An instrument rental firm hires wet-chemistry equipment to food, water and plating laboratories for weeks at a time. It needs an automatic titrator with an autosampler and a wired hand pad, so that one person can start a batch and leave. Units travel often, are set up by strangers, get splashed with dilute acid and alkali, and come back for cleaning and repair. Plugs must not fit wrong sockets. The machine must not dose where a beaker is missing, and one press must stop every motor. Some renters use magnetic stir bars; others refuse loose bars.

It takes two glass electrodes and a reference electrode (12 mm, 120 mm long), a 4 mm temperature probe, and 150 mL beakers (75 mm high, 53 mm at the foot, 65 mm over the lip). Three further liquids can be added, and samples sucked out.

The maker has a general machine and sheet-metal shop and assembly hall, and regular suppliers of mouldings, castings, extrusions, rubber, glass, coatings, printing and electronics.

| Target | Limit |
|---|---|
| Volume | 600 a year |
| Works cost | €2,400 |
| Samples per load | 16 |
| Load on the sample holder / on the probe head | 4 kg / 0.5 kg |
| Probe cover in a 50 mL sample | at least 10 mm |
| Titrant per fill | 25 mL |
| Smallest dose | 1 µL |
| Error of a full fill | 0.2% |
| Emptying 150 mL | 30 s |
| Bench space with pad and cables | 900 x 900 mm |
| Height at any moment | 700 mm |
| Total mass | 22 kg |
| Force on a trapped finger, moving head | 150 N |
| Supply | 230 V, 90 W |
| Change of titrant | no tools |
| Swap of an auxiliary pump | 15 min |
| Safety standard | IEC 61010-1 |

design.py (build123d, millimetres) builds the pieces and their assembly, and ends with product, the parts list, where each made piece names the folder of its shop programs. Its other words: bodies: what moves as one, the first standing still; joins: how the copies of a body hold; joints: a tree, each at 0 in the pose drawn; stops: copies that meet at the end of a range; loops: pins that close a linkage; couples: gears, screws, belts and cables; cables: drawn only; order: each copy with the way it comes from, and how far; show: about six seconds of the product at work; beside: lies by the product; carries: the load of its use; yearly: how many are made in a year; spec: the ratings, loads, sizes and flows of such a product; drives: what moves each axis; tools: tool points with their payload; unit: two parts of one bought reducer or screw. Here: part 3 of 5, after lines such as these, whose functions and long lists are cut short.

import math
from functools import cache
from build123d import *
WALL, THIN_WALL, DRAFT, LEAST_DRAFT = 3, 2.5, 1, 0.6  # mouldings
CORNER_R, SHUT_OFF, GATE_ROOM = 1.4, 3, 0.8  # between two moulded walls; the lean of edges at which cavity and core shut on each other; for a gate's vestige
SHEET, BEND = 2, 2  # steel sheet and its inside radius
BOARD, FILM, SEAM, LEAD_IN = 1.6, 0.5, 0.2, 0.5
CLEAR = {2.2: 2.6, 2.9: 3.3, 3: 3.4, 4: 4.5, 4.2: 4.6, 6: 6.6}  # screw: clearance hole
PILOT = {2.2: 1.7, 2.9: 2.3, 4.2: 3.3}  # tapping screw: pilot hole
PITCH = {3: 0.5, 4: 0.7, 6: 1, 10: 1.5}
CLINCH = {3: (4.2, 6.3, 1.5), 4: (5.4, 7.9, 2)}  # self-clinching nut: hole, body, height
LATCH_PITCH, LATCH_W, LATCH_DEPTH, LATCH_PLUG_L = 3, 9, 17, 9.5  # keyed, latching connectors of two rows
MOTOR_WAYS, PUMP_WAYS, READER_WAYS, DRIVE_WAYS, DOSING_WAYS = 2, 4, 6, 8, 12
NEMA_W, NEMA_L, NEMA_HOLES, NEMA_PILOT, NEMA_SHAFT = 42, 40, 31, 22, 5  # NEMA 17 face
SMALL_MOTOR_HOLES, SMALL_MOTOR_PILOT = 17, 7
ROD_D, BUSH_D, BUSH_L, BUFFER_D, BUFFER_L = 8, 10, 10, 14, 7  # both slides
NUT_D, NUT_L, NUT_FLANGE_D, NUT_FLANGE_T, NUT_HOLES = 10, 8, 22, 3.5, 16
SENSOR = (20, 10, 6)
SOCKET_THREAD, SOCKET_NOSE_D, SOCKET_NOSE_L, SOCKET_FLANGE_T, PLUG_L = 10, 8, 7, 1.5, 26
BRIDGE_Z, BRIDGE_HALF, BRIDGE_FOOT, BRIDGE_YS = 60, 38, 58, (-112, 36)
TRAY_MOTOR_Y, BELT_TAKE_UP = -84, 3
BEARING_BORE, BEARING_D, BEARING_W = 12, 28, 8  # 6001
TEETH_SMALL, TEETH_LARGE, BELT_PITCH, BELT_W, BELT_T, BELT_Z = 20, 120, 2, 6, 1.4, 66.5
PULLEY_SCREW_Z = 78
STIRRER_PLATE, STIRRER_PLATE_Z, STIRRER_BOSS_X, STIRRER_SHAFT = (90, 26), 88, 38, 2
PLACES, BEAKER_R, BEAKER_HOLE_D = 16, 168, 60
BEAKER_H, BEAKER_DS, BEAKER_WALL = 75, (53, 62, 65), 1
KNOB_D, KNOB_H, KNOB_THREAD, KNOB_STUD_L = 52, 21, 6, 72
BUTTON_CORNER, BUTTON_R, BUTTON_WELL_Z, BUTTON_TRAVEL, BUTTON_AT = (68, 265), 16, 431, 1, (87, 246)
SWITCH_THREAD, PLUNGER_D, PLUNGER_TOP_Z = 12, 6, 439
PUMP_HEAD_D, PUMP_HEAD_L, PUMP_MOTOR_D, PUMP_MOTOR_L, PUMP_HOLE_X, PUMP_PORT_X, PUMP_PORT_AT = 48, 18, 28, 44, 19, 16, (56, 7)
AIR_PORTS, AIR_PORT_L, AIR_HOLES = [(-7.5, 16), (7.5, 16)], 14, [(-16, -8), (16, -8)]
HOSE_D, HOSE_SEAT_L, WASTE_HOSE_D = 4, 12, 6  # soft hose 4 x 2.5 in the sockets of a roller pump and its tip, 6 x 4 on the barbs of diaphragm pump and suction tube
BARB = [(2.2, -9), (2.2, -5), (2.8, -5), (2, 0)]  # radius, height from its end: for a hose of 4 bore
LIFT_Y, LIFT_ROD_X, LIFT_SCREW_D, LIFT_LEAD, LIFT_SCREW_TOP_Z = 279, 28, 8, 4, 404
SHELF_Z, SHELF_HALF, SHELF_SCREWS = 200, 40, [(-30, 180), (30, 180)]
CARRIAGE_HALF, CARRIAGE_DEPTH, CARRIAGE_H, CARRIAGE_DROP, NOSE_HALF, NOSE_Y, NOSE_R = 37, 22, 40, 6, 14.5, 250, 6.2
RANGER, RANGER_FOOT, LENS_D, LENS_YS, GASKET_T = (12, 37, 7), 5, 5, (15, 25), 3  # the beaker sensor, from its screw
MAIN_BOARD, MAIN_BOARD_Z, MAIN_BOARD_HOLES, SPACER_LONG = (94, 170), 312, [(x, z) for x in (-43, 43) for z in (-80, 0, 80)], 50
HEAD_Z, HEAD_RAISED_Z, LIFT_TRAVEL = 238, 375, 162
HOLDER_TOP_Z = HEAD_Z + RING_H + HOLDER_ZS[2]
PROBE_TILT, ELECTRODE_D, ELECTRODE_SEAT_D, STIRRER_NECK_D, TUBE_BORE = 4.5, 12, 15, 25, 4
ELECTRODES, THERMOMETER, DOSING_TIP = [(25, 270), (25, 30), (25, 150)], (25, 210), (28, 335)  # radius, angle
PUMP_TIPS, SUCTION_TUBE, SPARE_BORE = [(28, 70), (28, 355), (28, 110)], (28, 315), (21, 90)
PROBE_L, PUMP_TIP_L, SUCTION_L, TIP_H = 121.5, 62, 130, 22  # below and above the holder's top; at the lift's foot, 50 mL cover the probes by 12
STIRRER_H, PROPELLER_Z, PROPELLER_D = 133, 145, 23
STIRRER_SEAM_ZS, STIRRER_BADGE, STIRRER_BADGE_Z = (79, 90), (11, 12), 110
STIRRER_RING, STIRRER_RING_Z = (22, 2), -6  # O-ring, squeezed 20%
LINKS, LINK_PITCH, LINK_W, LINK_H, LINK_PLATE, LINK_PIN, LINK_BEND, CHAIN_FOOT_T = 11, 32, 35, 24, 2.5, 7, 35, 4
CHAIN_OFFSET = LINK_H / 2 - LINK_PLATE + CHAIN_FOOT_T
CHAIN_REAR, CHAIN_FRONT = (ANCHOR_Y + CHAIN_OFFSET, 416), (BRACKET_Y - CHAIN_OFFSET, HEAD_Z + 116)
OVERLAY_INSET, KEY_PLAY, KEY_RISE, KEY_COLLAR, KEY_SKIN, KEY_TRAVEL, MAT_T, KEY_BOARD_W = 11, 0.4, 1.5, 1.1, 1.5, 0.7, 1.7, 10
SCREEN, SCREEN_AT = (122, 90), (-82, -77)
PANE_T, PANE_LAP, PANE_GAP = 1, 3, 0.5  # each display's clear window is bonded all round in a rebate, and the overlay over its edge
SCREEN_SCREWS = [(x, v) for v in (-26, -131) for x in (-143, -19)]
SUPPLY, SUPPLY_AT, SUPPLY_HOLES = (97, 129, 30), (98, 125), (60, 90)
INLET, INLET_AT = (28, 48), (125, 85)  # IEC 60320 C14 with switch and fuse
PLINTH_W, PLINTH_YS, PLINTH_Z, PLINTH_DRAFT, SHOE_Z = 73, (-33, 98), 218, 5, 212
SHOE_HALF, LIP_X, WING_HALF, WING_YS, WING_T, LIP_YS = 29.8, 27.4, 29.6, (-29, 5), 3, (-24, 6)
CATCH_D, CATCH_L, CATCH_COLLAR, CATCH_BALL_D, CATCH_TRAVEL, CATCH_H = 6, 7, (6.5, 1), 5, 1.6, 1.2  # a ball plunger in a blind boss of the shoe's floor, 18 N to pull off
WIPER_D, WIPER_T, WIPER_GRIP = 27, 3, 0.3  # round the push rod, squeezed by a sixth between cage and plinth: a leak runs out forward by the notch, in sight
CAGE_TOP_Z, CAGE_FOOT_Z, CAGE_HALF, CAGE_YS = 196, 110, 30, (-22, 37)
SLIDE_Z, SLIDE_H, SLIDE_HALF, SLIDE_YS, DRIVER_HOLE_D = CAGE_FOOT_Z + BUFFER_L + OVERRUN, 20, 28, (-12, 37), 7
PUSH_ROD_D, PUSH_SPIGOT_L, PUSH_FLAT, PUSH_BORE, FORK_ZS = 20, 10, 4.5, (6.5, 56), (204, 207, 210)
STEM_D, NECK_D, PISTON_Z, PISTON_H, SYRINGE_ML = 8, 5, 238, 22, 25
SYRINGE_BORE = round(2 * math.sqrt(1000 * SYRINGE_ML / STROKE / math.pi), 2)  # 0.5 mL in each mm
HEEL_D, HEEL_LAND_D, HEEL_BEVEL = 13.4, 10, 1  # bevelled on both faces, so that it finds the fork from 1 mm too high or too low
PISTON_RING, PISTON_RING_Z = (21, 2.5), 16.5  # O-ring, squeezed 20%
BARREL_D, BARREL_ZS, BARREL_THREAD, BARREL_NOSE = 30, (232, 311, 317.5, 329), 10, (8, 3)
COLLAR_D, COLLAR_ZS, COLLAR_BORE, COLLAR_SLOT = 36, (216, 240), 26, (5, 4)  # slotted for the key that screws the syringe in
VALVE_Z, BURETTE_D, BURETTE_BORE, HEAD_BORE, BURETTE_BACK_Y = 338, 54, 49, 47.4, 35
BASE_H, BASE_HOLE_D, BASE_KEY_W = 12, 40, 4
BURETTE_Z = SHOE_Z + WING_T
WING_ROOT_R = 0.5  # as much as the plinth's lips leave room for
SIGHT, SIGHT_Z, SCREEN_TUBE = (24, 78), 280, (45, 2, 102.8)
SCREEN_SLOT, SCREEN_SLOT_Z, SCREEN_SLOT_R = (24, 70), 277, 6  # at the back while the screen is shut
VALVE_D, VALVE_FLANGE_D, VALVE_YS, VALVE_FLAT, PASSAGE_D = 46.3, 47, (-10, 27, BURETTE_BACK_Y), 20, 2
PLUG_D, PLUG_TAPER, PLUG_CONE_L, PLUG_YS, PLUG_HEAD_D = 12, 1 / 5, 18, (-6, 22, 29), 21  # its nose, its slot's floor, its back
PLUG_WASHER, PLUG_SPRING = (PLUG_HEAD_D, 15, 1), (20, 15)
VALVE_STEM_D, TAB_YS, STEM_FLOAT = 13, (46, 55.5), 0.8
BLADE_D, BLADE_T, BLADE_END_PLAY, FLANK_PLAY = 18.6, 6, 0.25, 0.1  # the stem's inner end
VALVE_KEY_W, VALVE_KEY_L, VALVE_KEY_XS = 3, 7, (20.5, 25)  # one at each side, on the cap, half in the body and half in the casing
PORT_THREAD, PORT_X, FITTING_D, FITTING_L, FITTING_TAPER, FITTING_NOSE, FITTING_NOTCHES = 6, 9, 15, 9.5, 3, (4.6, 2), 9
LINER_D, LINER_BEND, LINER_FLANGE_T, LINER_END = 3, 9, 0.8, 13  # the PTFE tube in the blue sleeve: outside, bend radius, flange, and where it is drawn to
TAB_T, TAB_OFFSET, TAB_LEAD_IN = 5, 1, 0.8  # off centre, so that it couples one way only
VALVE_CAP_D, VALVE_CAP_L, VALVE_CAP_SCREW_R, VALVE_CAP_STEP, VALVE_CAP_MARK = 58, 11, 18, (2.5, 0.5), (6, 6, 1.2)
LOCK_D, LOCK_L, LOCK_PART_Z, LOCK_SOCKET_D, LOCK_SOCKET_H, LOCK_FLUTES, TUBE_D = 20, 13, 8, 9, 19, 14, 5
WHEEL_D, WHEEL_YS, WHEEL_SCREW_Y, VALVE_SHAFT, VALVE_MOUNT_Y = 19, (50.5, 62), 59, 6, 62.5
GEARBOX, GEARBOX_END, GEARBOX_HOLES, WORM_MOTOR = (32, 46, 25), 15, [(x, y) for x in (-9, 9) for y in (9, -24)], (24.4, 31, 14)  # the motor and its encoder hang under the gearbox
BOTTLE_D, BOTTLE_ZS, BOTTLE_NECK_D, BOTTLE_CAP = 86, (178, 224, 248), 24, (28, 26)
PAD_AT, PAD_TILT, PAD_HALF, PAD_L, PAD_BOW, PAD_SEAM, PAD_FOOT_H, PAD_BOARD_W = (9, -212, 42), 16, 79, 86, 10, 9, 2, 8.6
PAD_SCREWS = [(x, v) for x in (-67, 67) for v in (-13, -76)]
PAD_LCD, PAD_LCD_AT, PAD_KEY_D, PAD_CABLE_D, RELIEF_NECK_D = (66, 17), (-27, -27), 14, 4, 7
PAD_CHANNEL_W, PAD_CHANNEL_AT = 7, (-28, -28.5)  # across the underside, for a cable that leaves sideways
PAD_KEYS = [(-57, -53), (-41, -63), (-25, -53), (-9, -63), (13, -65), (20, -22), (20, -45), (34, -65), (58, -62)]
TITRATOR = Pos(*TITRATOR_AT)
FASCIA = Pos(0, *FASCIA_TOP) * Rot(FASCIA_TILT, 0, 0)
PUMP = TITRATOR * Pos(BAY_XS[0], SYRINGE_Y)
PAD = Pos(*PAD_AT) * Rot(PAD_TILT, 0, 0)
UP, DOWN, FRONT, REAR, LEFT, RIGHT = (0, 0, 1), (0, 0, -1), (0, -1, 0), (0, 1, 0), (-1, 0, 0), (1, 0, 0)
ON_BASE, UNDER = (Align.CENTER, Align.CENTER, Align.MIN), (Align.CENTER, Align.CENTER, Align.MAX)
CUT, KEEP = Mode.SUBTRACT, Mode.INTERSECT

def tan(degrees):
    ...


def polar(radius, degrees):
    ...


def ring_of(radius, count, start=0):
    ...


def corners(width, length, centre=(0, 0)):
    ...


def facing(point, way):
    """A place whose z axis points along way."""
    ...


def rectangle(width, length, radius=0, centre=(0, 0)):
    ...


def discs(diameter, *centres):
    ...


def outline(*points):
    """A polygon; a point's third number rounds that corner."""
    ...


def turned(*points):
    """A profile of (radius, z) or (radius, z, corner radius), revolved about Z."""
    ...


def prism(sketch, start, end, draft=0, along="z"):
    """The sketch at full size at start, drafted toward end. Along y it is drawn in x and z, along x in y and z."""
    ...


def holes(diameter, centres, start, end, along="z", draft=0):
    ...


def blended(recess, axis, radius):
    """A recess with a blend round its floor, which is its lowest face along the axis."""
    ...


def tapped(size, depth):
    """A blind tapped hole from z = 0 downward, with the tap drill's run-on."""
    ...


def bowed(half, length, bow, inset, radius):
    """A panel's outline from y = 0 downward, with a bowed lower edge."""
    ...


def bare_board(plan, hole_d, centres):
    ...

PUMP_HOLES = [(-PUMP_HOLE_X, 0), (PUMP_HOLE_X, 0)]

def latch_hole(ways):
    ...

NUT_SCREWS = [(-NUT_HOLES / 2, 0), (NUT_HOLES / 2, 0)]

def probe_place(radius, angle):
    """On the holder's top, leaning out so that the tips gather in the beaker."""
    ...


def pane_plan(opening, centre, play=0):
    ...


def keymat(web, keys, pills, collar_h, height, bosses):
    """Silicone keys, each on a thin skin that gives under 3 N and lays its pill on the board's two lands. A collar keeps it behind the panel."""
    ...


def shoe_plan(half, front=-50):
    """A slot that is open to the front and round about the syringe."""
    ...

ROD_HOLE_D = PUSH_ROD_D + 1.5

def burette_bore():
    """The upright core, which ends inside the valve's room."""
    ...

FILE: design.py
def make_burette_casing():
    r, low = BURETTE_D / 2, SHOE_Z - WING_T
    arch = outline((-r - 1, low), (r + 1, low), (r + 1, VALVE_Z + r + 0.2, r + 0.9), (-r - 1, VALVE_Z + r + 0.2, r + 0.9))
    with BuildPart() as casing:
        add(turned((0, SHOE_Z), (r, SHOE_Z), (r, VALVE_Z + r + 1), (0, VALVE_Z + r + 1)))
        add(prism(arch, 0, -r - 1, LEAST_DRAFT, "y") + prism(arch, 0, r + 1, LEAST_DRAFT, "y"), mode=KEEP)
        for end in WING_YS:  # they carry the piston's force into the plinth
            add(prism(rectangle(2 * WING_HALF, 2 * WING_T, 0, (0, SHOE_Z)), 0, end, LEAST_DRAFT, "y"))
        split(bisect_by=Plane.XY.offset(SHOE_Z))
        fillet(casing.edges().filter_by(GeomType.ELLIPSE).filter_by_position(Axis.Z, SHOE_Z, BURETTE_Z), WING_ROOT_R)
        add(holes(BURETTE_D - 0.3, [(0, VALVE_Z)], 0, BURETTE_BACK_Y, "y", LEAST_DRAFT))
        split(bisect_by=Plane((0, -r + 3, VALVE_Z + r - 3), z_dir=(0, 1, -1)))  # the facet on its brow
        add(burette_bore(), mode=CUT)
        add(valve_room(), mode=CUT)
        add(prism(rectangle(*SIGHT, SIGHT[0] / 2 - 1, (0, SIGHT_Z)), -r - 1, -r / 2, DRAFT, "y"), mode=CUT)
        add(prism(rectangle(BASE_KEY_W + 0.5, 2 * WING_T + 0.5, 0, (0, SHOE_Z)), r + 1, r - 5, DRAFT, "y"), mode=CUT)  # for the base's key
        add(holes(CLEAR[PORT_THREAD], [(0, VALVE_Z)], -r - 1, r + 1, "x"), mode=CUT)
    return casing.part


def valve_room():
    r = HEAD_BORE / 2
    with BuildPart() as room:
        add(holes(HEAD_BORE, [(0, VALVE_Z)], BURETTE_BACK_Y + 1, -BURETTE_D / 2, "y", 0.6))
        add(prism(Rot(0, 0, 180) * shoe_plan(r + 0.3, -60), VALVE_Z - 40, VALVE_Z + 40), mode=KEEP)
        split(bisect_by=Plane((0, -r + 3, VALVE_Z + r - 4), z_dir=(0, 1, -1)))
        add(prism(rectangle(2 * VALVE_KEY_XS[1], VALVE_KEY_W, 0, (0, VALVE_Z)), BURETTE_BACK_Y, BURETTE_BACK_Y - VALVE_KEY_L - 0.5, LEAST_DRAFT, "y"))  # for the cap's keys
    return room.part


BASE_KEY_Y = BURETTE_D / 2 - 0.3


def make_burette_base():
    """Keyed, and pressed flush into the casing's taper. It carries only the light screen, and the shoe's floor lies under it."""
    top = SHOE_Z + BASE_H
    with BuildPart() as base:
        add(holes(BURETTE_BORE + 0.09, [(0, 0)], SHOE_Z, top, draft=LEAST_DRAFT))
        add(prism(rectangle(BASE_KEY_W, 5, 0, (0, BASE_KEY_Y - 2.5)), SHOE_Z, BURETTE_Z - SEAM, DRAFT))
        add(holes(SCREEN_TUBE[0] + 0.5, [(0, 0)], top, BURETTE_Z, draft=DRAFT), mode=CUT)
        add(holes(BASE_HOLE_D + 0.1, [(0, 0)], BURETTE_Z, SHOE_Z, draft=DRAFT), mode=CUT)  # the syringe comes out through it
    return base.part


def make_light_screen():
    """A fingertip in the casing's window turns it: after half a turn its slot shows the syringe, from the piston to the roof."""
    diameter, wall, length = SCREEN_TUBE
    with BuildPart() as screen:
        Cylinder(diameter / 2, length, align=ON_BASE)
        Hole(diameter / 2 - wall)
        add(prism(rectangle(*SCREEN_SLOT, SCREEN_SLOT_R, (0, SCREEN_SLOT_Z - BURETTE_Z)), 0, diameter, along="y"), mode=CUT)
    return screen.part


CAP_SCREW_PLACES = ring_of(VALVE_CAP_SCREW_R, 3, 270)
VALVE_PORTS = [(PORT_THREAD, PORT_X, LEFT), (PORT_THREAD, PORT_X, RIGHT), (BARREL_THREAD, VALVE_Z - BARREL_ZS[3], REAR)]


def cone_radius(z):
    return PLUG_D / 2 + (z - PLUG_YS[0]) * PLUG_TAPER / 2


CONE_END, SEAT_FLOOR, VALVE_NOSE, FLAT_END = PLUG_YS[0] + PLUG_CONE_L, PLUG_YS[0] - 1.5, 4.5, SCREEN_TUBE[0] / 2 + 1.5
VALVE_OUTSIDE = [(VALVE_D / 2 - VALVE_NOSE, VALVE_YS[0]), (VALVE_D / 2, VALVE_YS[0] + VALVE_NOSE + 0.5), (VALVE_D / 2, VALVE_YS[1] - 1), (VALVE_FLANGE_D / 2, VALVE_YS[1])]
HEAD_ROOM_R = PLUG_HEAD_D / 2 + 0.2
VALVE_SEAT = [(HEAD_ROOM_R + LEAD_IN, VALVE_YS[2]), (HEAD_ROOM_R, VALVE_YS[2] - LEAD_IN), (HEAD_ROOM_R, CONE_END), (cone_radius(CONE_END - 1), CONE_END - 1), (cone_radius(SEAT_FLOOR), SEAT_FLOOR)]


def make_valve_body():
    """Along its own z from the plane of its ports: inlet left, outlet right, syringe below. Its crown bears on the casing over the syringe."""
    front, _, back = VALVE_YS
    with BuildPart() as body:
        add(turned((0, front), *VALVE_OUTSIDE, (VALVE_FLANGE_D / 2, back), *VALVE_SEAT, (0, SEAT_FLOOR)))
        add(prism(rectangle(VALVE_D, 10, 0, (0, VALVE_FLAT + 5)), front, FLAT_END), mode=CUT)  # over the barrel and the light screen
        for size, floor, way in VALVE_PORTS:
            with Locations(facing(Vector(way) * floor, way)):
                Cylinder(PASSAGE_D / 2, floor, align=UNDER, mode=CUT)
                Cylinder((size - PITCH[size]) / 2, VALVE_D / 2, align=ON_BASE, mode=CUT)
                add(holes(size, [(0, 0)], 1.5 * PITCH[size], VALVE_D / 2), mode=CUT)
        add(holes(PILOT[2.9], CAP_SCREW_PLACES, back - 8, back), mode=CUT)
        with BuildSketch(Plane.XY.offset(back)), PolarLocations(VALVE_KEY_XS[1], 2):  # for the cap's keys
            SlotCenterToCenter(2 * (VALVE_KEY_XS[1] - VALVE_KEY_XS[0]), VALVE_KEY_W)
        extrude(amount=-VALVE_KEY_L - 0.5, mode=CUT)
        add(holes(PASSAGE_D, [(0, 0)], front, SEAT_FLOOR), mode=CUT)  # a vent, so that no pressure gets under the plug's nose
    return body.part


PLUG_CONE = [(PLUG_D / 2 - LEAD_IN, PLUG_YS[0]), (cone_radius(PLUG_YS[0] + LEAD_IN), PLUG_YS[0] + LEAD_IN), (cone_radius(CONE_END + 2), CONE_END + 2)]
PLUG_SLOT_W = BLADE_T + FLANK_PLAY


def make_valve_plug():
    """Its elbow joins the syringe to the outlet, and after a quarter turn to the inlet. A spring of 64 N on a washer seats its cone: tight to 8.7 bar, where the piston stalls at 4.
    It takes 0.3 N m to turn, which is 0.9 MPa on the flanks of its slot; the motor's peak is 3 MPa."""
    nose, floor, back = PLUG_YS
    r, half = PLUG_HEAD_D / 2, PLUG_SLOT_W / 2
    slot = [(s * x, z) for s in (1, -1) for x, z in ((half, floor), (half, back - LEAD_IN), (half + LEAD_IN, back))[::s]]
    with BuildPart() as plug:
        add(turned((0, nose), *PLUG_CONE, (r, PLUG_CONE[-1][1]), (r, back), (0, back)))
        add(prism(outline(*slot), -PLUG_HEAD_D, PLUG_HEAD_D, along="y"), mode=CUT)
        for way in (RIGHT, REAR):
            with Locations(facing(Vector(way) * -PASSAGE_D / 2, way)):
                Cylinder(PASSAGE_D / 2, PLUG_D, align=ON_BASE, mode=CUT)
    return plug.part


BLADE_YS = (PLUG_YS[1] + BLADE_END_PLAY, PLUG_YS[2] - BLADE_END_PLAY, PLUG_YS[2] + LEAD_IN)  # its end, its shoulder in front of the washer, the end of its flats


def make_valve_stem():
    """An Oldham coupling's middle piece: its blade slides in the plug and its tab, square to that, in the wheel, so that the two axes may lie 0.8 apart and the cone feels only torque.
    The tab bears on 3.4 of flank, with 4 MPa in use and 13 at the motor's peak, and ends 1 short of the slot's floor."""
    (end, shoulder, neck), (root, tip), r = BLADE_YS, TAB_YS, VALVE_STEM_D / 2
    with BuildPart() as stem:
        add(turned((0, end), (BLADE_D / 2, end), (BLADE_D / 2, shoulder), (r, shoulder), (r, tip), (0, tip)))
        for side in (-1, 1):
            add(prism(rectangle(BLADE_D, BLADE_D, 0, (side * (BLADE_D + BLADE_T) / 2, 0)), end, neck), mode=CUT)
            flank = [(TAB_T / 2, root), (2 * r, root), (2 * r, tip), (TAB_T / 2 - TAB_LEAD_IN, tip), (TAB_T / 2, tip - TAB_LEAD_IN)]
            add(prism(outline(*((side * y - TAB_OFFSET, z) for y, z in flank[::side])), -2 * r, 2 * r, along="x"), mode=CUT)
    return stem.part


def valve_cap_room():
    r = VALVE_CAP_D / 2 - THIN_WALL
    with BuildPart() as room:
        add(turned((0, -1), (r, -1), (r - 0.2, VALVE_CAP_L - THIN_WALL, CORNER_R), (0, VALVE_CAP_L - THIN_WALL)))
        add(holes(10.6, CAP_SCREW_PLACES, VALVE_CAP_L, 0, draft=DRAFT), mode=CUT)
    return room.part


STEM_HOLE_D = VALVE_STEM_D + 2 * STEM_FLOAT


def make_valve_cap():
    """Its two keys pass the valve's torque from the body straight into the casing, so that none of it reaches the syringe."""
    r, (rim, step), (inner, outer) = VALVE_CAP_D / 2, VALVE_CAP_STEP, VALVE_KEY_XS
    roof, width = VALVE_CAP_L - THIN_WALL, VALVE_KEY_W - 0.04
    with BuildPart() as cap:
        add(turned((0, 0), (r, 0), (r - 0.2, VALVE_CAP_L - step, 1.5), (r - rim, VALVE_CAP_L - step), (r - rim - 0.1, VALVE_CAP_L), (0, VALVE_CAP_L)))
        add(prism(rectangle(VALVE_CAP_MARK[0], 2 * VALVE_CAP_MARK[1], 0, (0, -r)), VALVE_CAP_L, VALVE_CAP_L - VALVE_CAP_MARK[2], DRAFT), mode=CUT)  # the tab is set square to this mark before the burette slides on
        add(valve_cap_room(), mode=CUT)
        add(holes(PLUG_SPRING[0] + 0.4, [(0, 0)], VALVE_CAP_L - 1, 0, draft=DRAFT))
        add(holes(STEM_HOLE_D + 0.2, [(0, 0)], VALVE_CAP_L, 0, draft=LEAST_DRAFT), mode=CUT)
        with PolarLocations(0, 2):  # each key stands on a rib
            add(prism(rectangle(r - 1 - inner, width + 2 * roof * tan(LEAST_DRAFT), 0, ((r - 1 + inner) / 2, 0)), roof, 0, LEAST_DRAFT))
            add(prism(rectangle(outer - inner - 2 * SEAM, width, 0, ((outer + inner) / 2, 0)), 0, -VALVE_KEY_L, LEAST_DRAFT))
        add(holes(6.8, CAP_SCREW_PLACES, VALVE_CAP_L, THIN_WALL, draft=DRAFT), mode=CUT)
        add(holes(CLEAR[2.9], CAP_SCREW_PLACES, 0, THIN_WALL), mode=CUT)
    return cap.part


PISTON_D, LIP_W, STEM_THREAD_L = SYRINGE_BORE + 0.08, 1.5, 16
RING_GROOVE_W = 1.32 * PISTON_RING[1]
PISTON_GROOVES = [(SYRINGE_BORE / 2 - 0.25, LIP_W, PISTON_H - LIP_W), (SYRINGE_BORE / 2 - 0.8 * PISTON_RING[1], PISTON_RING_Z - RING_GROOVE_W / 2, PISTON_RING_Z + RING_GROOVE_W / 2)]

def make_piston():
    """A lip at each end, a little larger than the barrel; an O-ring between them still seals when they have crept."""
    r = PISTON_D / 2
    with BuildPart() as piston:
        Cylinder(r, PISTON_H, align=ON_BASE)
        chamfer(piston.edges().filter_by(GeomType.CIRCLE), LEAD_IN)
        for root, low, high in PISTON_GROOVES:
            add(turned((root, low), (r + 1, low), (r + 1, high), (root, high)), mode=CUT)
        with Locations(facing((0, 0, 0), DOWN)):
            add(tapped(6, STEM_THREAD_L), mode=CUT)
    return piston.part


HEEL_ZS, NECK_TOP_Z, STEM_TOP_Z = (FORK_ZS[0] + 0.05, FORK_ZS[1] - 0.05), FORK_ZS[2] + 0.95, PISTON_Z + STEM_THREAD_L - 2

HEEL_RIM = [(HEEL_LAND_D / 2, HEEL_ZS[0]), (HEEL_D / 2, HEEL_ZS[0] + HEEL_BEVEL), (HEEL_D / 2, HEEL_ZS[1] - HEEL_BEVEL), (HEEL_LAND_D / 2, HEEL_ZS[1])]


def make_piston_rod():
    with BuildPart() as rod:
        add(turned((0, HEEL_ZS[0]), *HEEL_RIM, (NECK_D / 2, HEEL_ZS[1]), (NECK_D / 2, NECK_TOP_Z), (STEM_D / 2, NECK_TOP_Z), (STEM_D / 2, PISTON_Z),
                   (2.25, PISTON_Z), (2.25, PISTON_Z + 2), (3, PISTON_Z + 2), (3, STEM_TOP_Z - 0.7), (2.3, STEM_TOP_Z), (0, STEM_TOP_Z)))
    return rod.part


def lock_bore():
    """It has the taper of the fitting's notched head and wedges on it: 0.1 of scatter only moves it by 1 mm."""
    return holes(FITTING_D - 0.08, [(0, 0)], 0, FITTING_L + 1.5, draft=FITTING_TAPER)


def make_tube_lock():
    """A ribbed cap over the valve's fitting. The tube lies in the fitting's upright notch and leaves by the socket along y, which takes its sleeve."""
    r = LOCK_D / 2
    with BuildPart() as lock:
        add(turned((0, 0), (r - 0.3, 0), (r, LOCK_PART_Z), (r - 0.3, LOCK_L, 1), (0, LOCK_L)))
        for end in (0, LOCK_L):
            add(holes(2.4, ring_of(r + 0.2, LOCK_FLUTES, 90)[2:-1], end, LOCK_PART_Z, draft=2), mode=CUT)
        add(holes(LOCK_SOCKET_D, [(0, LOCK_PART_Z)], 0, LOCK_SOCKET_H, "y"))
        add(lock_bore(), mode=CUT)
        add(holes(TUBE_D + 0.4, [(0, LOCK_PART_Z)], LOCK_SOCKET_H, 0, "y", 0.6), mode=CUT)
    return lock.part


# ======== Pad

PAD_FLOOR = Plane(PAD.inverse() * Pos(0, 0, PAD_FOOT_H))


def pad_plan(inset):
    return bowed(PAD_HALF, PAD_L, PAD_BOW, inset, max(7 - inset, 1.5))


def pad_keys(grow):
    return discs(PAD_KEY_D + 2 * grow, *PAD_KEYS)


def pad_openings():
    return pad_keys(KEY_PLAY) + rectangle(*PAD_LCD, 1, PAD_LCD_AT)


def pad_top_room():
    return blended(prism(pad_plan(THIN_WALL), -PAD_SEAM, -THIN_WALL, 3), -Axis.Z, CORNER_R)


def make_pad_top():
    with BuildPart() as top:
        add(prism(pad_plan(0), -PAD_SEAM, 0, 3))
        fillet(top.edges().group_by(Axis.Z)[-1], 2)
        add(pad_top_room(), mode=CUT)
        add(holes(5, PAD_SCREWS, -2, -PAD_BOARD_W, draft=DRAFT))
        add(holes(PILOT[2.2], PAD_SCREWS, -PAD_BOARD_W, -2), mode=CUT)
        add(prism(pad_plan(5.7), -FILM, 0), mode=CUT)
        add(prism(pane_plan(PAD_LCD, PAD_LCD_AT, SEAM), -2 * FILM, 0), mode=CUT)
        add(prism(pad_openings(), -THIN_WALL, 0), mode=CUT)
    return top.part


PAD_POST_W = PAD_BOARD_W + BOARD
PAD_SCREW_W = PAD_POST_W + 2


def pad_bottom_body(inset):
    with BuildPart() as body:
        add(prism(pad_plan(inset), -PAD_SEAM, -PAD_AT[2] - 5, 3))
        split(bisect_by=PAD_FLOOR.offset(inset))
        if inset:
            fillet(body.faces().filter_by(PAD_FLOOR).edges(), CORNER_R)
        (v, w), half = PAD_CHANNEL_AT, PAD_CHANNEL_W / 2 + inset
        add(prism(outline((v - half - 1, w - 15), (v + half + 1, w - 15), (v + half, w + inset, 2 + inset), (v - half, w + inset, 2 + inset)), -2 * PAD_HALF, 2 * PAD_HALF, along="x"), mode=CUT)
    return body.part


def pad_notch():
    """For the cable's strain relief."""
    r, low, splay = RELIEF_NECK_D / 2, -PAD_SEAM - RELIEF_NECK_D, RELIEF_NECK_D * tan(SHUT_OFF)
    return prism(outline((-r, low, r - 0.1), (r, low, r - 0.1), (r + splay, -PAD_SEAM), (-r - splay, -PAD_SEAM)), -5, 50, along="y")


def pad_screw_wells():
    return holes(6.4, PAD_SCREWS, -PAD_AT[2] - 3, -PAD_SCREW_W, draft=DRAFT)


def make_pad_bottom():
    with BuildPart() as bottom:
        add(pad_bottom_body(0))
        add(pad_bottom_body(THIN_WALL), mode=CUT)
        add(holes(10.6, PAD_SCREWS, -PAD_AT[2], -PAD_POST_W, draft=DRAFT).split(PAD_FLOOR.offset(1)))
        add(pad_screw_wells(), mode=CUT)
        add(holes(CLEAR[2.2], PAD_SCREWS, -PAD_SCREW_W, -PAD_POST_W), mode=CUT)
        add(pad_notch(), mode=CUT)
    return bottom.part


def make_pad_overlay():
    with BuildPart() as overlay:
        extrude(pad_plan(6), FILM, dir=UP)
        add(prism(pad_openings(), 0, FILM), mode=CUT)
    return overlay.part


def make_pad_window():
    with BuildPart() as window:
        extrude(pane_plan(PAD_LCD, PAD_LCD_AT), FILM)
    return window.part


def make_pad_keymat():
    web = outline((-69, -41), (-69, -77), (70, -77), (70, -50), (32, -50), (32, -10), (9.7, -10), (9.7, -41))
    return keymat(web, pad_keys, PAD_KEYS, PAD_BOARD_W - THIN_WALL, PAD_BOARD_W + KEY_RISE / 2, PAD_SCREWS)


PAD_BOARD_PLAN = [(-72, -7, 2), (-72, -81, 2), (72, -81, 2), (72, -7, 2)]


def make_pad_board():
    """Its parts face down, so it is drawn turned over."""
    return bare_board(outline(*PAD_BOARD_PLAN), 2.7, PAD_SCREWS)


# ======== Bought parts, to their catalogue sizes


@cache
def screw(size, length):
    """ISO 7380 button head for metric sizes, a pan head for tapping screws."""
    r, head = size / 2, 0.95 * size
    if size in PILOT:
        shape = [(0, -length), (0.2 * r, -length), (r, 0.8 * size - length), (r, 0), (head, 0), (head, 0.45 * size), (0.62 * size, 0.83 * size), (0, 0.83 * size)]
    else:
        shape = [(0, -length), (0.77 * r, -length), (r, 0.12 * size - length), (r, 0), (head, 0), (head, 0.08 * size), (0.86 * size, 0.22 * size), (0.39 * size, 0.55 * size), (0, 0.55 * size)]
    top = shape[-1][1]
    with BuildPart() as part:
        add(turned(*shape))
        with BuildSketch(Plane.XY.offset(top)):
            if size in PILOT:
                Rectangle(size, 0.2 * size)
                Rectangle(0.2 * size, size)
            else:
                RegularPolygon(0.32 * size, 6, major_radius=False)
        extrude(amount=-0.35 * size, mode=CUT)
    return part.part


@cache
def set_screw(size, length):
    with BuildPart() as part:
        add(turned((0, -length), (0.38 * size, -length), (size / 2, 0.12 * size - length), (size / 2, 0), (0, 0)))
        with BuildSketch():
            RegularPolygon(size / 4, 6, major_radius=False)
        extrude(amount=-0.6 * size, mode=CUT)
    return part.part


@cache
def nut(size, flats, height):
    with BuildPart() as part:
        with BuildSketch():
            RegularPolygon(flats / 2, 6, major_radius=False)
            Circle(size / 2, mode=CUT)
        extrude(amount=height)
    return part.part


@cache
def sleeve(outside, inside, length):
    with BuildPart() as part:
        Cylinder(outside / 2, length, align=ON_BASE)
        if inside:
            Hole(inside / 2)
    return part.part


@cache
def clinch_nut(size):
    hole, body, height = CLINCH[size]
    return turned((size / 2, -0.9), (hole / 2, -0.9), (hole / 2, 0), (body / 2, 0), (body / 2, height), (size / 2, height))


def bearing_ring(outer):
    r, play = (BEARING_D / 2, 0) if outer else (BEARING_BORE / 2, 0.05)
    shoulder, race, low, high = 8.6 - play, 7.6 - play, BEARING_W / 2 - 1.5 - play, BEARING_W / 2 + 1.5 + play
    return turned((r, 0), (shoulder, 0), (shoulder, low), (race, low), (race, high), (shoulder, high), (shoulder, BEARING_W), (r, BEARING_W))


def o_ring(bore, cord):
    with BuildPart() as part:
        Torus((bore + cord) / 2, cord / 2)
    return part.part


def rod_wiper():
    lip, heel = PUSH_ROD_D / 2 - WIPER_GRIP, ROD_HOLE_D / 2
    return turned((heel, 0), (WIPER_D / 2, 0), (WIPER_D / 2, WIPER_T), (lip, WIPER_T), (lip, WIPER_T - 1))


def ball_plunger():
    (collar_d, collar_h), r = CATCH_COLLAR, CATCH_D / 2
    with BuildPart() as part:
        add(turned((0, -CATCH_L), (r - LEAD_IN, -CATCH_L), (r, LEAD_IN - CATCH_L), (r, -collar_h), (collar_d / 2, -collar_h), (collar_d / 2, 0), (0, 0)))
        with Locations((0, 0, CATCH_TRAVEL - CATCH_BALL_D / 2)):
            Sphere(CATCH_BALL_D / 2)
    return part.part


def foot(diameter, height):
    return turned((0, -height), (diameter / 2 - 0.2 * height, -height), (diameter / 2, 0), (0, 0))


def dowel(diameter, length):
    r, lead = diameter / 2, diameter / 10
    return turned((0, 0), (r - lead, 0), (r, lead), (r, length - lead), (r - lead, length), (0, length))


def hex_spacer():
    with BuildPart() as part:
        add(nut(3, 5.5, SPACER_LONG))
        add(holes(3, [(0, 0)], -5, SPACER_LONG - 8))
    return part.part


def guide_rod(length):
    r = ROD_D / 2 - 0.005
    return turned((0, 12), (2, 12), (2, 0), (r - LEAD_IN, 0), (r, LEAD_IN), (r, length - LEAD_IN), (r - LEAD_IN, length), (2, length), (2, length - 12), (0, length - 12))


@cache
def stepper(shaft):
    with BuildPart() as part:
        Box(NEMA_W, NEMA_W, NEMA_L, align=UNDER)
        chamfer(part.edges().filter_by(Axis.Z), 4)
        Cylinder(NEMA_PILOT / 2, SHEET, align=ON_BASE)
        add(holes(shaft + 0.1, [(0, 0)], -NEMA_L + 5, SHEET), mode=CUT)
        add(holes(shaft + 3, [(0, 0)], -NEMA_L + 5, -NEMA_L + 7.2), mode=CUT)
        add(holes(3, corners(NEMA_HOLES, NEMA_HOLES), -5.5, 0), mode=CUT)
    return part.part


def shaft(diameter, inside, length, flat=0):
    with BuildPart() as part:
        add(turned((0, 0.1 - inside), (diameter / 2, 0.1 - inside), (diameter / 2, length - 0.3), (diameter / 2 - 0.3, length), (0, length)))
        if flat:
            add(prism(rectangle(2, diameter, 0, (diameter / 2 + 0.5, 0)), length - flat, length), mode=CUT)
    return part.part


def stepper_shaft(diameter, length, flat=0):
    return shaft(diameter, NEMA_L - 5, length, flat) + holes(diameter + 2.8, [(0, 0)], 5.1 - NEMA_L, 7.1 - NEMA_L)


def lead_nut(size):
    r = NUT_D / 2 - 0.02
    with BuildPart() as part:
        add(turned((size / 2 + 0.03, -NUT_FLANGE_T), (NUT_FLANGE_D / 2, -NUT_FLANGE_T), (NUT_FLANGE_D / 2, 0), (r, 0), (r, NUT_L), (size / 2 + 0.03, NUT_L)))
        add(holes(CLEAR[3], NUT_SCREWS, -NUT_FLANGE_T, 0), mode=CUT)
    return part.part


def small_motor(diameter, length, shaft_d):
    with BuildPart() as part:
        add(turned((0, -length), (diameter / 2, -length, 1), (diameter / 2, 0), (SMALL_MOTOR_PILOT / 2, 0), (SMALL_MOTOR_PILOT / 2, 1.5), (shaft_d / 2 + 0.05, 1.5), (shaft_d / 2 + 0.05, 4 - length), (0, 4 - length)))
        add(holes(3, [(-SMALL_MOTOR_HOLES / 2, 0), (SMALL_MOTOR_HOLES / 2, 0)], -5, 0), mode=CUT)
    return part.part


def worm_gear_motor():
    (width, length, height), (diameter, motor_l, encoder_l) = GEARBOX, WORM_MOTOR
    end = GEARBOX_END - length
    with BuildPart() as part:
        add(prism(rectangle(width, length, 3, (0, GEARBOX_END - length / 2)), 0, -height))
        add(holes(diameter, [(0, -height / 2)], end, end - motor_l, "y"))
        add(holes(diameter - 2, [(0, -height / 2)], end - motor_l, end - motor_l - encoder_l, "y"))
        add(holes(VALVE_SHAFT + 0.1, [(0, 0)], 4 - height, 0), mode=CUT)
        add(holes(3, GEARBOX_HOLES, -6, 0), mode=CUT)
    return part.part


def pulley_radius(teeth):
    return teeth * BELT_PITCH / math.pi / 2 - 0.25


def pulley(teeth, bore, hub_d, low, screw_size):
    r, z0, z1, top = pulley_radius(teeth), BELT_Z - 0.5, BELT_Z + BELT_W + 0.5, PULLEY_SCREW_Z + 4
    with BuildPart() as part:
        add(turned((bore / 2, low), (min(hub_d / 2, r + 1), low), (min(hub_d / 2, r + 1), z0 - 1), (r + 2, z0 - 1), (r + 2, z0), (r, z0), (r, z1), (r + 2, z1), (r + 2, z1 + 1), (hub_d / 2, z1 + 1), (hub_d / 2, top), (bore / 2, top)))
        add(holes(screw_size, [(0, PULLEY_SCREW_Z)], 0, hub_d, "x"), mode=CUT)
    return part.part


def belt():
    def loop(grow):
        large, small = pulley_radius(TEETH_LARGE) + grow, pulley_radius(TEETH_SMALL) + grow
        angle = math.degrees(math.asin((large - small) / TRAY_MOTOR_Y))
        (ax, ay), (bx, by) = polar(large, angle), polar(small, angle)
        return discs(2 * large) + discs(2 * small, (0, TRAY_MOTOR_Y)) + outline((-ax, ay), (-bx, by + TRAY_MOTOR_Y), (bx, by + TRAY_MOTOR_Y), (ax, ay))

    return prism(loop(BELT_T) - loop(0.01), BELT_Z, BELT_Z + BELT_W)


def optical_sensor():
    with BuildPart() as part:
        Box(*SENSOR, align=ON_BASE)
        add(holes(3, [(0, 0)], 0, 5), mode=CUT)
        add(holes(4, [(-6, 0), (6, 0)], SENSOR[2] - 0.6, SENSOR[2]), mode=CUT)
    return part.part


LENSES = [(0, y) for y in LENS_YS]


def beaker_sensor():
    """It measures the distance, so that it tells a beaker 40 away from the tray's boss behind an empty place."""
    width, length, height = RANGER
    with BuildPart() as part:
        add(prism(rectangle(width, length, 1, (0, length / 2 - RANGER_FOOT)), 0, height))
        add(holes(3, [(0, 0)], 0, 5), mode=CUT)
        add(holes(LENS_D, LENSES, height - 0.6, height), mode=CUT)
    return part.part


def lens_gasket():
    """Squeezed by a third against the window, it keeps the window's own glint from the receiver."""
    with BuildPart() as part:
        extrude(rectangle(RANGER[0] - 1, LENS_YS[1] - LENS_YS[0] + LENS_D + 6, 2, (0, sum(LENS_YS) / 2)), GASKET_T)
        add(holes(LENS_D + 1, LENSES, 0, GASKET_T), mode=CUT)
    return part.part


def rocker_switch():
    with BuildPart() as part:
        Box(19, 12.7, 11, align=UNDER)
        Box(7.8, 4.8, 17, align=UNDER)
        Box(21, 15, 2, align=ON_BASE)
        add(prism(outline((-8, 2), (8, 2), (8.3, 5), (0, 3.2), (-8, 3)), -5, 5, along="y"))
    return part.part


def stop_switch():
    r, stem = SWITCH_THREAD / 2, PLUNGER_D / 2 + 0.05
    return turned((0, -16), (4, -16), (4, -12), (r, -12), (r, 0), (r + 1, 0), (r + 1, 1.2), (stem, 1.2), (stem, -2), (4.1, -2), (4.1, -4 - BUTTON_TRAVEL), (0, -4 - BUTTON_TRAVEL))


def stop_plunger():
    r, top = PLUNGER_D / 2, PLUNGER_TOP_Z - BUTTON_WELL_Z
    return turned((0, -4), (4, -4), (4, -2), (r, -2), (r, top - 0.4), (r - 0.4, top), (0, top))


SOCKET_TIP = SOCKET_FLANGE_T + SOCKET_NOSE_L


@cache
def panel_socket(contacts, framed=False, key=0):
    """Its contacts and key let in only its own plug. A mini-DIN has a square frame."""
    r, nose, face = SOCKET_THREAD / 2, SOCKET_NOSE_D / 2, SOCKET_TIP - 1
    with BuildPart() as part:
        add(turned((0, -12), (r, -12), (r, 0), (r + 2, 0), (r + 2, SOCKET_FLANGE_T), (nose, SOCKET_FLANGE_T), (nose, SOCKET_TIP), (nose - 1, SOCKET_TIP), (nose - 1, face), (0, face)))
        if framed:
            extrude(rectangle(2 * r + 4.5, 2 * r + 4.5, 1), SOCKET_FLANGE_T)
        add(holes(1, ring_of(1.9, contacts + 1, 90)[1:], 3, face), mode=CUT)
        add(Rot(0, 0, key) * prism(rectangle(1, 1.4, 0, (0, nose - 1.8)), 3, face), mode=CUT)
    return part.part


@cache
def cable_plug():
    nose = SOCKET_NOSE_D / 2
    return turned((nose, SOCKET_FLANGE_T), (6.5, SOCKET_FLANGE_T), (6.5, 11), (5.5, 11), (5.5, PLUG_L - 7), (3.5, PLUG_L), (0, PLUG_L), (0, SOCKET_TIP + 1), (nose, SOCKET_TIP + 1))


def snap_in_socket(hole, depth, mouth, panel=SHEET):
    """Behind the panel it has a barb on each side."""
    with BuildPart() as part:
        Box(hole[0] - 0.2, hole[1] - 0.2, depth, align=UNDER)
        Box(hole[0] + 3, hole[1] + 3, 1.5, align=ON_BASE)
        add(prism(outline((-hole[0] / 2 - 0.4, -panel - 0.05), (hole[0] / 2 + 0.4, -panel - 0.05), (hole[0] / 2 - 0.2, -panel - 4), (0.2 - hole[0] / 2, -panel - 4)), -2, 2, along="y"))
        add(prism(mouth, 2, -9), mode=CUT)
    return part.part


def latch_mouth(ways, play=0):
    x, y = (size / 2 - 1.5 - play for size in latch_hole(ways))
    return outline((-x, 1 - y), (1 - x, -y), (x, -y), (x, y), (-x, y))


def latching_socket(ways):
    with BuildPart() as part:
        add(snap_in_socket(latch_hole(ways), LATCH_DEPTH, latch_mouth(ways)))
        add(prism(rectangle(3.4, 3, 0, (0, LATCH_W / 2 - 0.5)), -7.5, -4), mode=CUT)
    return part.part


def latching_plug(ways):
    edge = LATCH_W / 2 - 1.5
    with BuildPart() as part:
        add(prism(latch_mouth(ways, 0.1), -9, 1.5))
        add(prism(rectangle(*latch_hole(ways), 1), 1.5, LATCH_PLUG_L))
        add(prism(outline((edge - 0.2, -7), (edge + 0.4, -4.05), (edge - 0.2, -4.05)), -1.5, 1.5, along="x"))
    return part.part


def pump_pins(key):
    """All of the four places but one."""
    return [place for i, place in enumerate(corners(LATCH_PITCH, LATCH_PITCH)) if i != key]


def pump_socket(key):
    """It lacks one pin, and only its own plug is blocked there."""
    with BuildPart() as part:
        add(latching_socket(PUMP_WAYS))
        add(holes(1, pump_pins(key), -9.5, -4))
    return part.part


def pump_plug(key):
    with BuildPart() as part:
        add(latching_plug(PUMP_WAYS))
        add(holes(1.4, pump_pins(key), -9, -3.5), mode=CUT)
    return part.part


def mains_inlet():
    with BuildPart() as part:
        add(snap_in_socket(INLET, 26, outline((-12, -22), (12, -22), (12, -10), (8, -6), (-8, -6), (-12, -10))))
        for x, y in ((-7, -16), (7, -16), (0, -12)):
            add(prism(rectangle(2, 4, 0, (x, y)), -9, -1))
        add(prism(rectangle(22, 7, 1, (0, 0)), 1.5, 2.2))
        add(prism(rectangle(18, 11, 1, (0, 14)), 1.5, 4.5))
    return part.part


def ring_lug():
    with BuildPart() as part:
        add(sleeve(8, 4.3, 0.8))
        add(prism(rectangle(4, 8, 0, (0, -7)), 0, 0.8))
        add(holes(5, [(0, 2.5)], -16, -8, "y"))
    return part.part


def power_supply():
    with BuildPart() as part:
        Box(*SUPPLY, align=ON_BASE)
        add(holes(3, corners(*SUPPLY_HOLES), 0, 5), mode=CUT)
        add(prism(rectangle(70, 28, 0, (0, SUPPLY[1] / 2)), 16, SUPPLY[2]), mode=CUT)  # terminals
    return part.part


DISPLAY_W = KEY_BOARD_W + BOARD


def display():
    with BuildPart() as part:
        add(prism(rectangle(SCREEN[0] - 0.8, SCREEN[1] - 0.8, 1, SCREEN_AT), -DISPLAY_W, -FILM - PANE_T - PANE_GAP))
        add(prism(rectangle(133, 114, 2, (SCREEN_AT[0] + 1, SCREEN_AT[1] - 1.5)), -DISPLAY_W - BOARD, -DISPLAY_W))
        add(prism(rectangle(100, 70, 0, SCREEN_AT), -DISPLAY_W - 6, -DISPLAY_W))
        add(holes(CLEAR[2.9], SCREEN_SCREWS, -DISPLAY_W - BOARD, -DISPLAY_W), mode=CUT)
    return part.part


def roller_pump():
    r = PUMP_HEAD_D / 2
    with BuildPart() as part:
        add(turned((0, -PUMP_MOTOR_L), (PUMP_MOTOR_D / 2, -PUMP_MOTOR_L), (PUMP_MOTOR_D / 2, 0), (r, 0), (r, PUMP_HEAD_L, 8), (0, PUMP_HEAD_L)))
        add(prism(rectangle(PUMP_HEAD_D - 3, PUMP_HEAD_D - 3, 14, (0, -1)), 0, PUMP_HEAD_L - 8))
        add(prism(rectangle(PUMP_HEAD_D - 8, 0.6), PUMP_HEAD_L - 0.5, PUMP_HEAD_L), mode=CUT)  # the seam of its cover
        for x in (-PUMP_PORT_X, PUMP_PORT_X):
            with Locations(facing((x, 0, PUMP_PORT_AT[1]), REAR)):
                add(turned((0, 0), (5.5, 0), (5.5, 26), (2.5, 26), (3.8, 40), (5.5, 40), (5.5, PUMP_PORT_AT[0]), (2, PUMP_PORT_AT[0]), (2, 44), (0, 44)))
        add(turned((0, -20), (2.05, -20), (2.05, 6), (15, 6), (15, 14), (2.5, 14), (2.5, PUMP_HEAD_L), (0, PUMP_HEAD_L)), mode=CUT)
        add(holes(3, PUMP_HOLES, 0, 5), mode=CUT)
    return part.part


def roller_rotor():
    with BuildPart() as part:
        add(turned((0, -19.9), (2, -19.9), (2, 6.2), (9, 6.2), (9, 13.8), (0, 13.8)))
        add(holes(9, ring_of(9.5, 3), 6.5, 13.5))
    return part.part


def barb(shoulder, end):
    return [(shoulder, end + BARB[0][1]), *((r, end + z) for r, z in BARB)]


def diaphragm_pump():
    with BuildPart() as part:
        add(prism(rectangle(42, 38, 5, (0, 3)), 0, -20))
        add(holes(PUMP_MOTOR_D - 4, [(0, 0)], -20, -PUMP_MOTOR_L))
        with Locations(*AIR_PORTS):
            add(turned((1.2, 0), (3.5, 0), *barb(3.5, AIR_PORT_L), (1.2, AIR_PORT_L)))
        add(holes(3, AIR_HOLES, -6, 0), mode=CUT)
    return part.part


def knob():
    with BuildPart() as part:
        add(turned((0, -KNOB_STUD_L), (KNOB_THREAD / 2, -KNOB_STUD_L), (KNOB_THREAD / 2, 0), (KNOB_D / 2 - 4, 0), (KNOB_D / 2, 4, 2), (KNOB_D / 2, KNOB_H, 4), (0, KNOB_H)))
        add(holes(18, ring_of(KNOB_D / 2 + 7, 8, 22.5), 0, KNOB_H), mode=CUT)
    return part.part


def beaker():
    low, high, lip = (d / 2 for d in BEAKER_DS)
    return turned((0, 0), (low, 0, 2), (high, BEAKER_H - 1.2), (lip, BEAKER_H - 1.2), (lip, BEAKER_H), (high - BEAKER_WALL, BEAKER_H), (low - BEAKER_WALL, BEAKER_WALL, 1), (0, BEAKER_WALL))


def electrode():
    return turned((0, -PROBE_L), (ELECTRODE_D / 2, -PROBE_L, 4), (ELECTRODE_D / 2, 12), (0, 12))


def collar(radius):
    """Where a leaning probe's collar meets the holder."""
    return radius, radius * tan(PROBE_TILT)


def electrode_cap(diameter, height):
    r, seat = ELECTRODE_D / 2, ELECTRODE_SEAT_D / 2
    return turned((0, 12), (r, 12), (r, r - seat), (diameter / 2, diameter / 2 - seat), (diameter / 2, height, 2), (3, height), (2.5, height + 3), (0, height + 3))


def thermometer():
    r = TUBE_BORE / 2
    with BuildPart() as part:
        add(turned((0, -PROBE_L), (r, -PROBE_L, 1.5), (r, collar(5)[1]), collar(5), (5, 24), (7, 26), (7, 62), (5, 63), (5, 68), (0, 68)))
        add(holes(2.4, ring_of(7.4, 8), 30, 58), mode=CUT)
    return part.part


TIP_CROWN = [(4, TIP_H - 2), (3, TIP_H)]
TIP_SOCKET = [*TIP_CROWN, (HOSE_D / 2, TIP_H), (HOSE_D / 2, TIP_H - HOSE_SEAT_L)]


def tip(length, mouth, bore, top):
    """It hangs in the holder by its collar, whose top takes the tube."""
    r = TUBE_BORE / 2
    return turned((bore / 2, -length), (mouth / 2, -length), (r, 12 - length), (r, collar(4)[1]), collar(4), *top, (bore / 2, top[-1][1]))


def overhead_stirrer():
    r, root = STIRRER_NECK_D / 2, STIRRER_RING[0] / 2
    low, high = (STIRRER_RING_Z + side * 0.67 * STIRRER_RING[1] for side in (-1, 1))
    with BuildPart() as part:
        add(turned((0, 20), (1.55, 20), (1.55, -28), (r - 2, -28), (r, -26), (r, low), (root, low), (root, high), (r, high), (r, 0), (r + 1, 0), (r + 1, 40), (16.5, 78, 30), (15, STIRRER_H, 9), (4.5, STIRRER_H),
                   (4, STIRRER_H + 12), (0, STIRRER_H + 12)))
        for z in STIRRER_SEAM_ZS:
            add(prism(discs(40) - discs(31.2), z, z + 0.6), mode=CUT)
        add(prism(rectangle(*STIRRER_BADGE, 1, (0, STIRRER_BADGE_Z)), -12, -16.3, along="y"))
    return part.part


def propeller():
    top = HOLDER_TOP_Z - PROPELLER_Z - 29
    with BuildPart() as part:
        add(turned((0, 0), (2.5, 0), (2.5, top), (1.48, top), (1.48, top - 11), (0, top - 11)))
        with PolarLocations(PROPELLER_D / 4 + 0.5, 3), Locations(Pos(0, 0, 2.6) * Rot(28, 0, 0)):
            add(prism(rectangle(PROPELLER_D / 2 - 1, 7, 3), -0.5, 0.5))
    return part.part


def syringe_collar():
    (low, high), r, bore = COLLAR_ZS, COLLAR_D / 2, COLLAR_BORE / 2
    with BuildPart() as part:
        add(turned((bore + 1, low), (r, low), (r, high), (BARREL_D / 2, high), (BARREL_D / 2, BARREL_ZS[0]), (bore, BARREL_ZS[0]), (bore, low + 2)))
        with Locations((0, 0, low)), PolarLocations(0, 2, 0, 180):
            Box(2 * COLLAR_D, *COLLAR_SLOT, align=ON_BASE, mode=CUT)
    return part.part


def syringe_barrel():
    foot_z, roof, top, tip = BARREL_ZS
    r, bore = BARREL_D / 2, SYRINGE_BORE / 2
    return turned((bore + LEAD_IN, foot_z), (r, foot_z), (r, top, 2), (BARREL_THREAD / 2, top), (BARREL_THREAD / 2, tip - BARREL_NOSE[1]), (BARREL_NOSE[0] / 2, tip - BARREL_NOSE[1]), (BARREL_NOSE[0] / 2, tip), (PASSAGE_D / 2, tip), (PASSAGE_D / 2, roof), (bore, roof), (bore, foot_z + 2))


FITTING_X = BURETTE_D / 2 + 1  # its head stays clear of the casing, so that its nose seals


def tube_fitting():
    """Its nose presses the tube's flange on the port's floor. Its mouth flares to the tube's bend, and one of its notches stands upright."""
    floor, (nose, length), crown = PORT_X - FITTING_X, FITTING_NOSE, FITTING_D / 2 - FITTING_L * tan(FITTING_TAPER)
    bore, start = LINER_D / 2 + 0.05, LOCK_PART_Z - LINER_BEND
    notch_z = LOCK_PART_Z - bore - 1
    with BuildPart() as part:
        add(turned((bore, floor + LINER_FLANGE_T), (nose / 2, floor + LINER_FLANGE_T), (nose / 2, floor + length), (PORT_THREAD / 2, floor + length), (PORT_THREAD / 2, 0), (FITTING_D / 2, 0),
                   (crown, FITTING_L), (bore, FITTING_L)))
        with Locations((0, 0, start)):
            add(holes(FITTING_D - 4, [(0, 0)], 0, 2 * FITTING_L) - Torus(LINER_BEND, LINER_BEND - bore, mode=Mode.PRIVATE), mode=CUT)
        with Locations((0, 0, notch_z)), PolarLocations(FITTING_D / 2, FITTING_NOTCHES, 90):
            Box(FITTING_D / 2, 2 * bore + 0.1, FITTING_L, align=ON_BASE, mode=CUT)
    return part.part


def tube_end():
    """The flanged end of a PTFE tube, as far as its sleeve."""
    floor, start = PORT_X - FITTING_X, LOCK_PART_Z - LINER_BEND
    with BuildPart() as part:
        with BuildLine(Plane.YZ) as way:
            Line((0, floor), (0, start))
            RadiusArc((0, start), (LINER_BEND, LOCK_PART_Z), LINER_BEND)
            Line((LINER_BEND, LOCK_PART_Z), (LINER_END, LOCK_PART_Z))
        with BuildSketch(Plane.XY.offset(floor)):
            Circle(LINER_D / 2)
            Circle(PASSAGE_D / 2, mode=CUT)
        sweep(path=way.line)
        with Locations((0, 0, floor)):
            add(sleeve(FITTING_NOSE[0], PASSAGE_D, LINER_FLANGE_T))
    return part.part


def strain_relief():
    r, bore = RELIEF_NECK_D / 2, PAD_CABLE_D / 2
    return turned((bore, -4.5), (r + 1.2, -4.5), (r + 1.2, -3), (r, -3), (r, 0.1), (r + 1.2, 0.1), (r + 1.2, 1.5), (bore + 1, 9), (bore, 9))


def cable_bush(hole, inside):
    r, bore = hole / 2, inside / 2
    return turned((bore, 0), (r, 0), (r, SHEET), (r + 1, SHEET), (r + 1, SHEET + 1), (bore, SHEET + 1))


def bottle():
    (shoulder, neck, top), r, mouth = BOTTLE_ZS, BOTTLE_D / 2, BOTTLE_NECK_D / 2
    return turned((0, 0), (r, 0, 6), (r, shoulder + 24, 40), (mouth, neck, 4), (mouth, top), (mouth - 1.5, top), (mouth - 1.5, neck - 1, 5), (r - 1.2, shoulder + 23.3, 39), (r - 1.2, 1.5, 5), (0, 1.5))


def bottle_cap():
    (diameter, height), top = BOTTLE_CAP, BOTTLE_ZS[2]
    with BuildPart() as part:
        add(turned((BOTTLE_NECK_D / 2, top + 3 - height), (diameter / 2 + 0.5, top + 3 - height), (diameter / 2, top + 3, 1.5), (TUBE_D / 2 + 0.1, top + 3), (TUBE_D / 2 + 0.1, top), (BOTTLE_NECK_D / 2, top)))
        add(holes(2, ring_of(diameter / 2 + 0.7, 16), top - 16, top + 3), mode=CUT)
        add(Pos(0, 0, top + 3 - height) * turned((diameter / 2, 0), (diameter / 2 + 1.5, 0, 0.8), (diameter / 2 + 1.5, 2, 0.8), (diameter / 2, 2)))  # its bead
    return part.part


# ---- Cable chain: x runs from pin to pin, z points out of the loop


def chain_cheeks(start, end, forked, pinned):
    """Two cheeks; a forked end has the outer plates with the holes, a pinned end the inner plates."""
    r, outer = LINK_H / 2, LINK_W / 2
    with BuildPart() as part:
        for side in (-1, 1):
            for own, other, near, far in ((forked, pinned, outer - LINK_PLATE, outer), (pinned, forked, outer - 2 * LINK_PLATE - 0.3, outer - LINK_PLATE - 0.3)):
                low, high = start + 7 * (other == start), end - 7 * (other == end)
                plan = rectangle(high - low, LINK_H, 0, ((low + high) / 2, 0))
                plan = plan if own is None else plan + discs(LINK_H, (own, 0))
                add(prism(plan if other is None else plan - discs(LINK_H + 0.6, (other, 0)), side * near, side * far, along="y"))
            low, high = start + (r + 0.4) * (start in (forked, pinned)), end - (r + 0.4) * (end in (forked, pinned))
            add(prism(rectangle(high - low, LINK_H, 0, ((low + high) / 2, 0)), side * (outer - LINK_PLATE - 0.3), side * (outer - LINK_PLATE), along="y"))
            if forked is not None:
                add(holes(LINK_PIN + 0.2, [(forked, 0)], 0, side * outer, "y"), mode=CUT)
            if pinned is not None:
                add(holes(LINK_PIN, [(pinned, 0)], side * (outer - LINK_PLATE - 1), side * (outer - 0.3), "y"))
                add(holes(LINK_PIN / 2, [(pinned, 0)], side * (outer - 1.5), side * outer, "y"), mode=CUT)
    return part.part


def chain_link():
    with BuildPart() as part:
        add(chain_cheeks(0, LINK_PITCH, 0, LINK_PITCH))
        with Locations(*((LINK_PITCH / 2, 0, s * (LINK_H - LINK_PLATE) / 2) for s in (-1, 1))):
            Box(12, LINK_W - 2 * LINK_PLATE - 1, LINK_PLATE)
    return part.part


def chain_end(way, screws):
    length, r = 38, LINK_H / 2
    with BuildPart() as part:
        add(chain_cheeks(0, length, 0, None) if way > 0 else chain_cheeks(-length, 0, None, 0))
        add(prism(outline((way * 12, r), (way * length, -2), (way * length, r)), -LINK_W, LINK_W, along="y"), mode=CUT)
        add(prism(rectangle(length - 13, LINK_W - 1, 0, (way * (length + 13) / 2, 0)), -CHAIN_OFFSET, LINK_PLATE - r))
        add(holes(CLEAR[3], screws, -CHAIN_OFFSET, LINK_PLATE - r), mode=CUT)
    return part.part


def chain_pins():
    """The pins' y and z: up the back, over the tower in a half circle, and down to the head."""
    (rear, start), (front, end) = CHAIN_REAR, CHAIN_FRONT
    r = (rear - front) / 2

    def on_path(s, rise):
        turn = min(max((s - rise) / r, 0), math.pi)
        return Vector(rear - r + r * math.cos(turn), start + min(s, rise) + r * math.sin(turn) - max(s - rise - math.pi * r, 0))

    def solve(miss, low, high):
        for _ in range(40):
            middle = (low + high) / 2
            low, high = (middle, high) if miss(middle) < 0 else (low, middle)
        return low

    def walk(rise):
        s, pins = 0, [on_path(0, rise)]
        for _ in range(LINKS):
            s = solve(lambda t: (on_path(t, rise) - pins[-1]).length - LINK_PITCH, s, s + 2 * LINK_PITCH)
            pins.append(on_path(s, rise))
        return pins

    return [(0, pin.X, pin.Y) for pin in walk(solve(lambda rise: walk(rise)[-1].Y - end, 0, 100))]


def link_place(pin, way):
    return Plane(pin, x_dir=way, z_dir=(0, way[2], -way[1])).location


CHAIN_PINS = chain_pins()
LINK_WAYS = [tuple(Vector(b) - Vector(a)) for a, b in zip(CHAIN_PINS, CHAIN_PINS[1:])]
LINK_PLACES = [link_place(pin, way) for pin, way in zip(CHAIN_PINS, LINK_WAYS)]
CHAIN_BENDS = [Vector(a).get_angle(Vector(b)) for a, b in zip([UP, *LINK_WAYS], LINK_WAYS)]


# ======== Assembly


def each(part, places, within=Location()):
    return [within * place * part for place in places]


def on_z(points, z, way=UP):
    return [facing((x, y, z), way) for x, y in points]

def on_y(points, y, way):
    """Upright on a wall: the part's y stays up."""
    return [Plane((x, y, z), x_dir=(-way[1], 0, 0), z_dir=way).location for x, z in points]


HEAD = Pos(0, BEAKER_R, HEAD_Z)
HOLDER_TOP = Pos(0, BEAKER_R, HOLDER_TOP_Z)
PROBES = [HOLDER_TOP * probe_place(*where) for where in (*ELECTRODES, THERMOMETER, DOSING_TIP, *PUMP_TIPS, SUCTION_TUBE)]
CARRIAGE = Pos(0, LIFT_Y, HEAD_Z - CARRIAGE_DROP)
STIRRER = Pos(0, BEAKER_R, STIRRER_PLATE_Z)
TRAY_MOTOR, LIFT_MOTOR, DOSE_MOTOR = Pos(0, TRAY_MOTOR_Y, BRIDGE_Z - SHEET), Pos(0, LIFT_Y, SHELF_Z - SHEET), PUMP * Pos(0, 0, CAGE_FOOT_Z - SHEET)
SLIDE = PUMP * Pos(0, 0, SLIDE_Z)
VALVE = PUMP * facing((0, 0, VALVE_Z), REAR)
VALVE_MOTOR_PLACE = PUMP * facing((0, VALVE_MOUNT_Y + SHEET, VALVE_Z), FRONT)
CONSOLE = TITRATOR * FASCIA
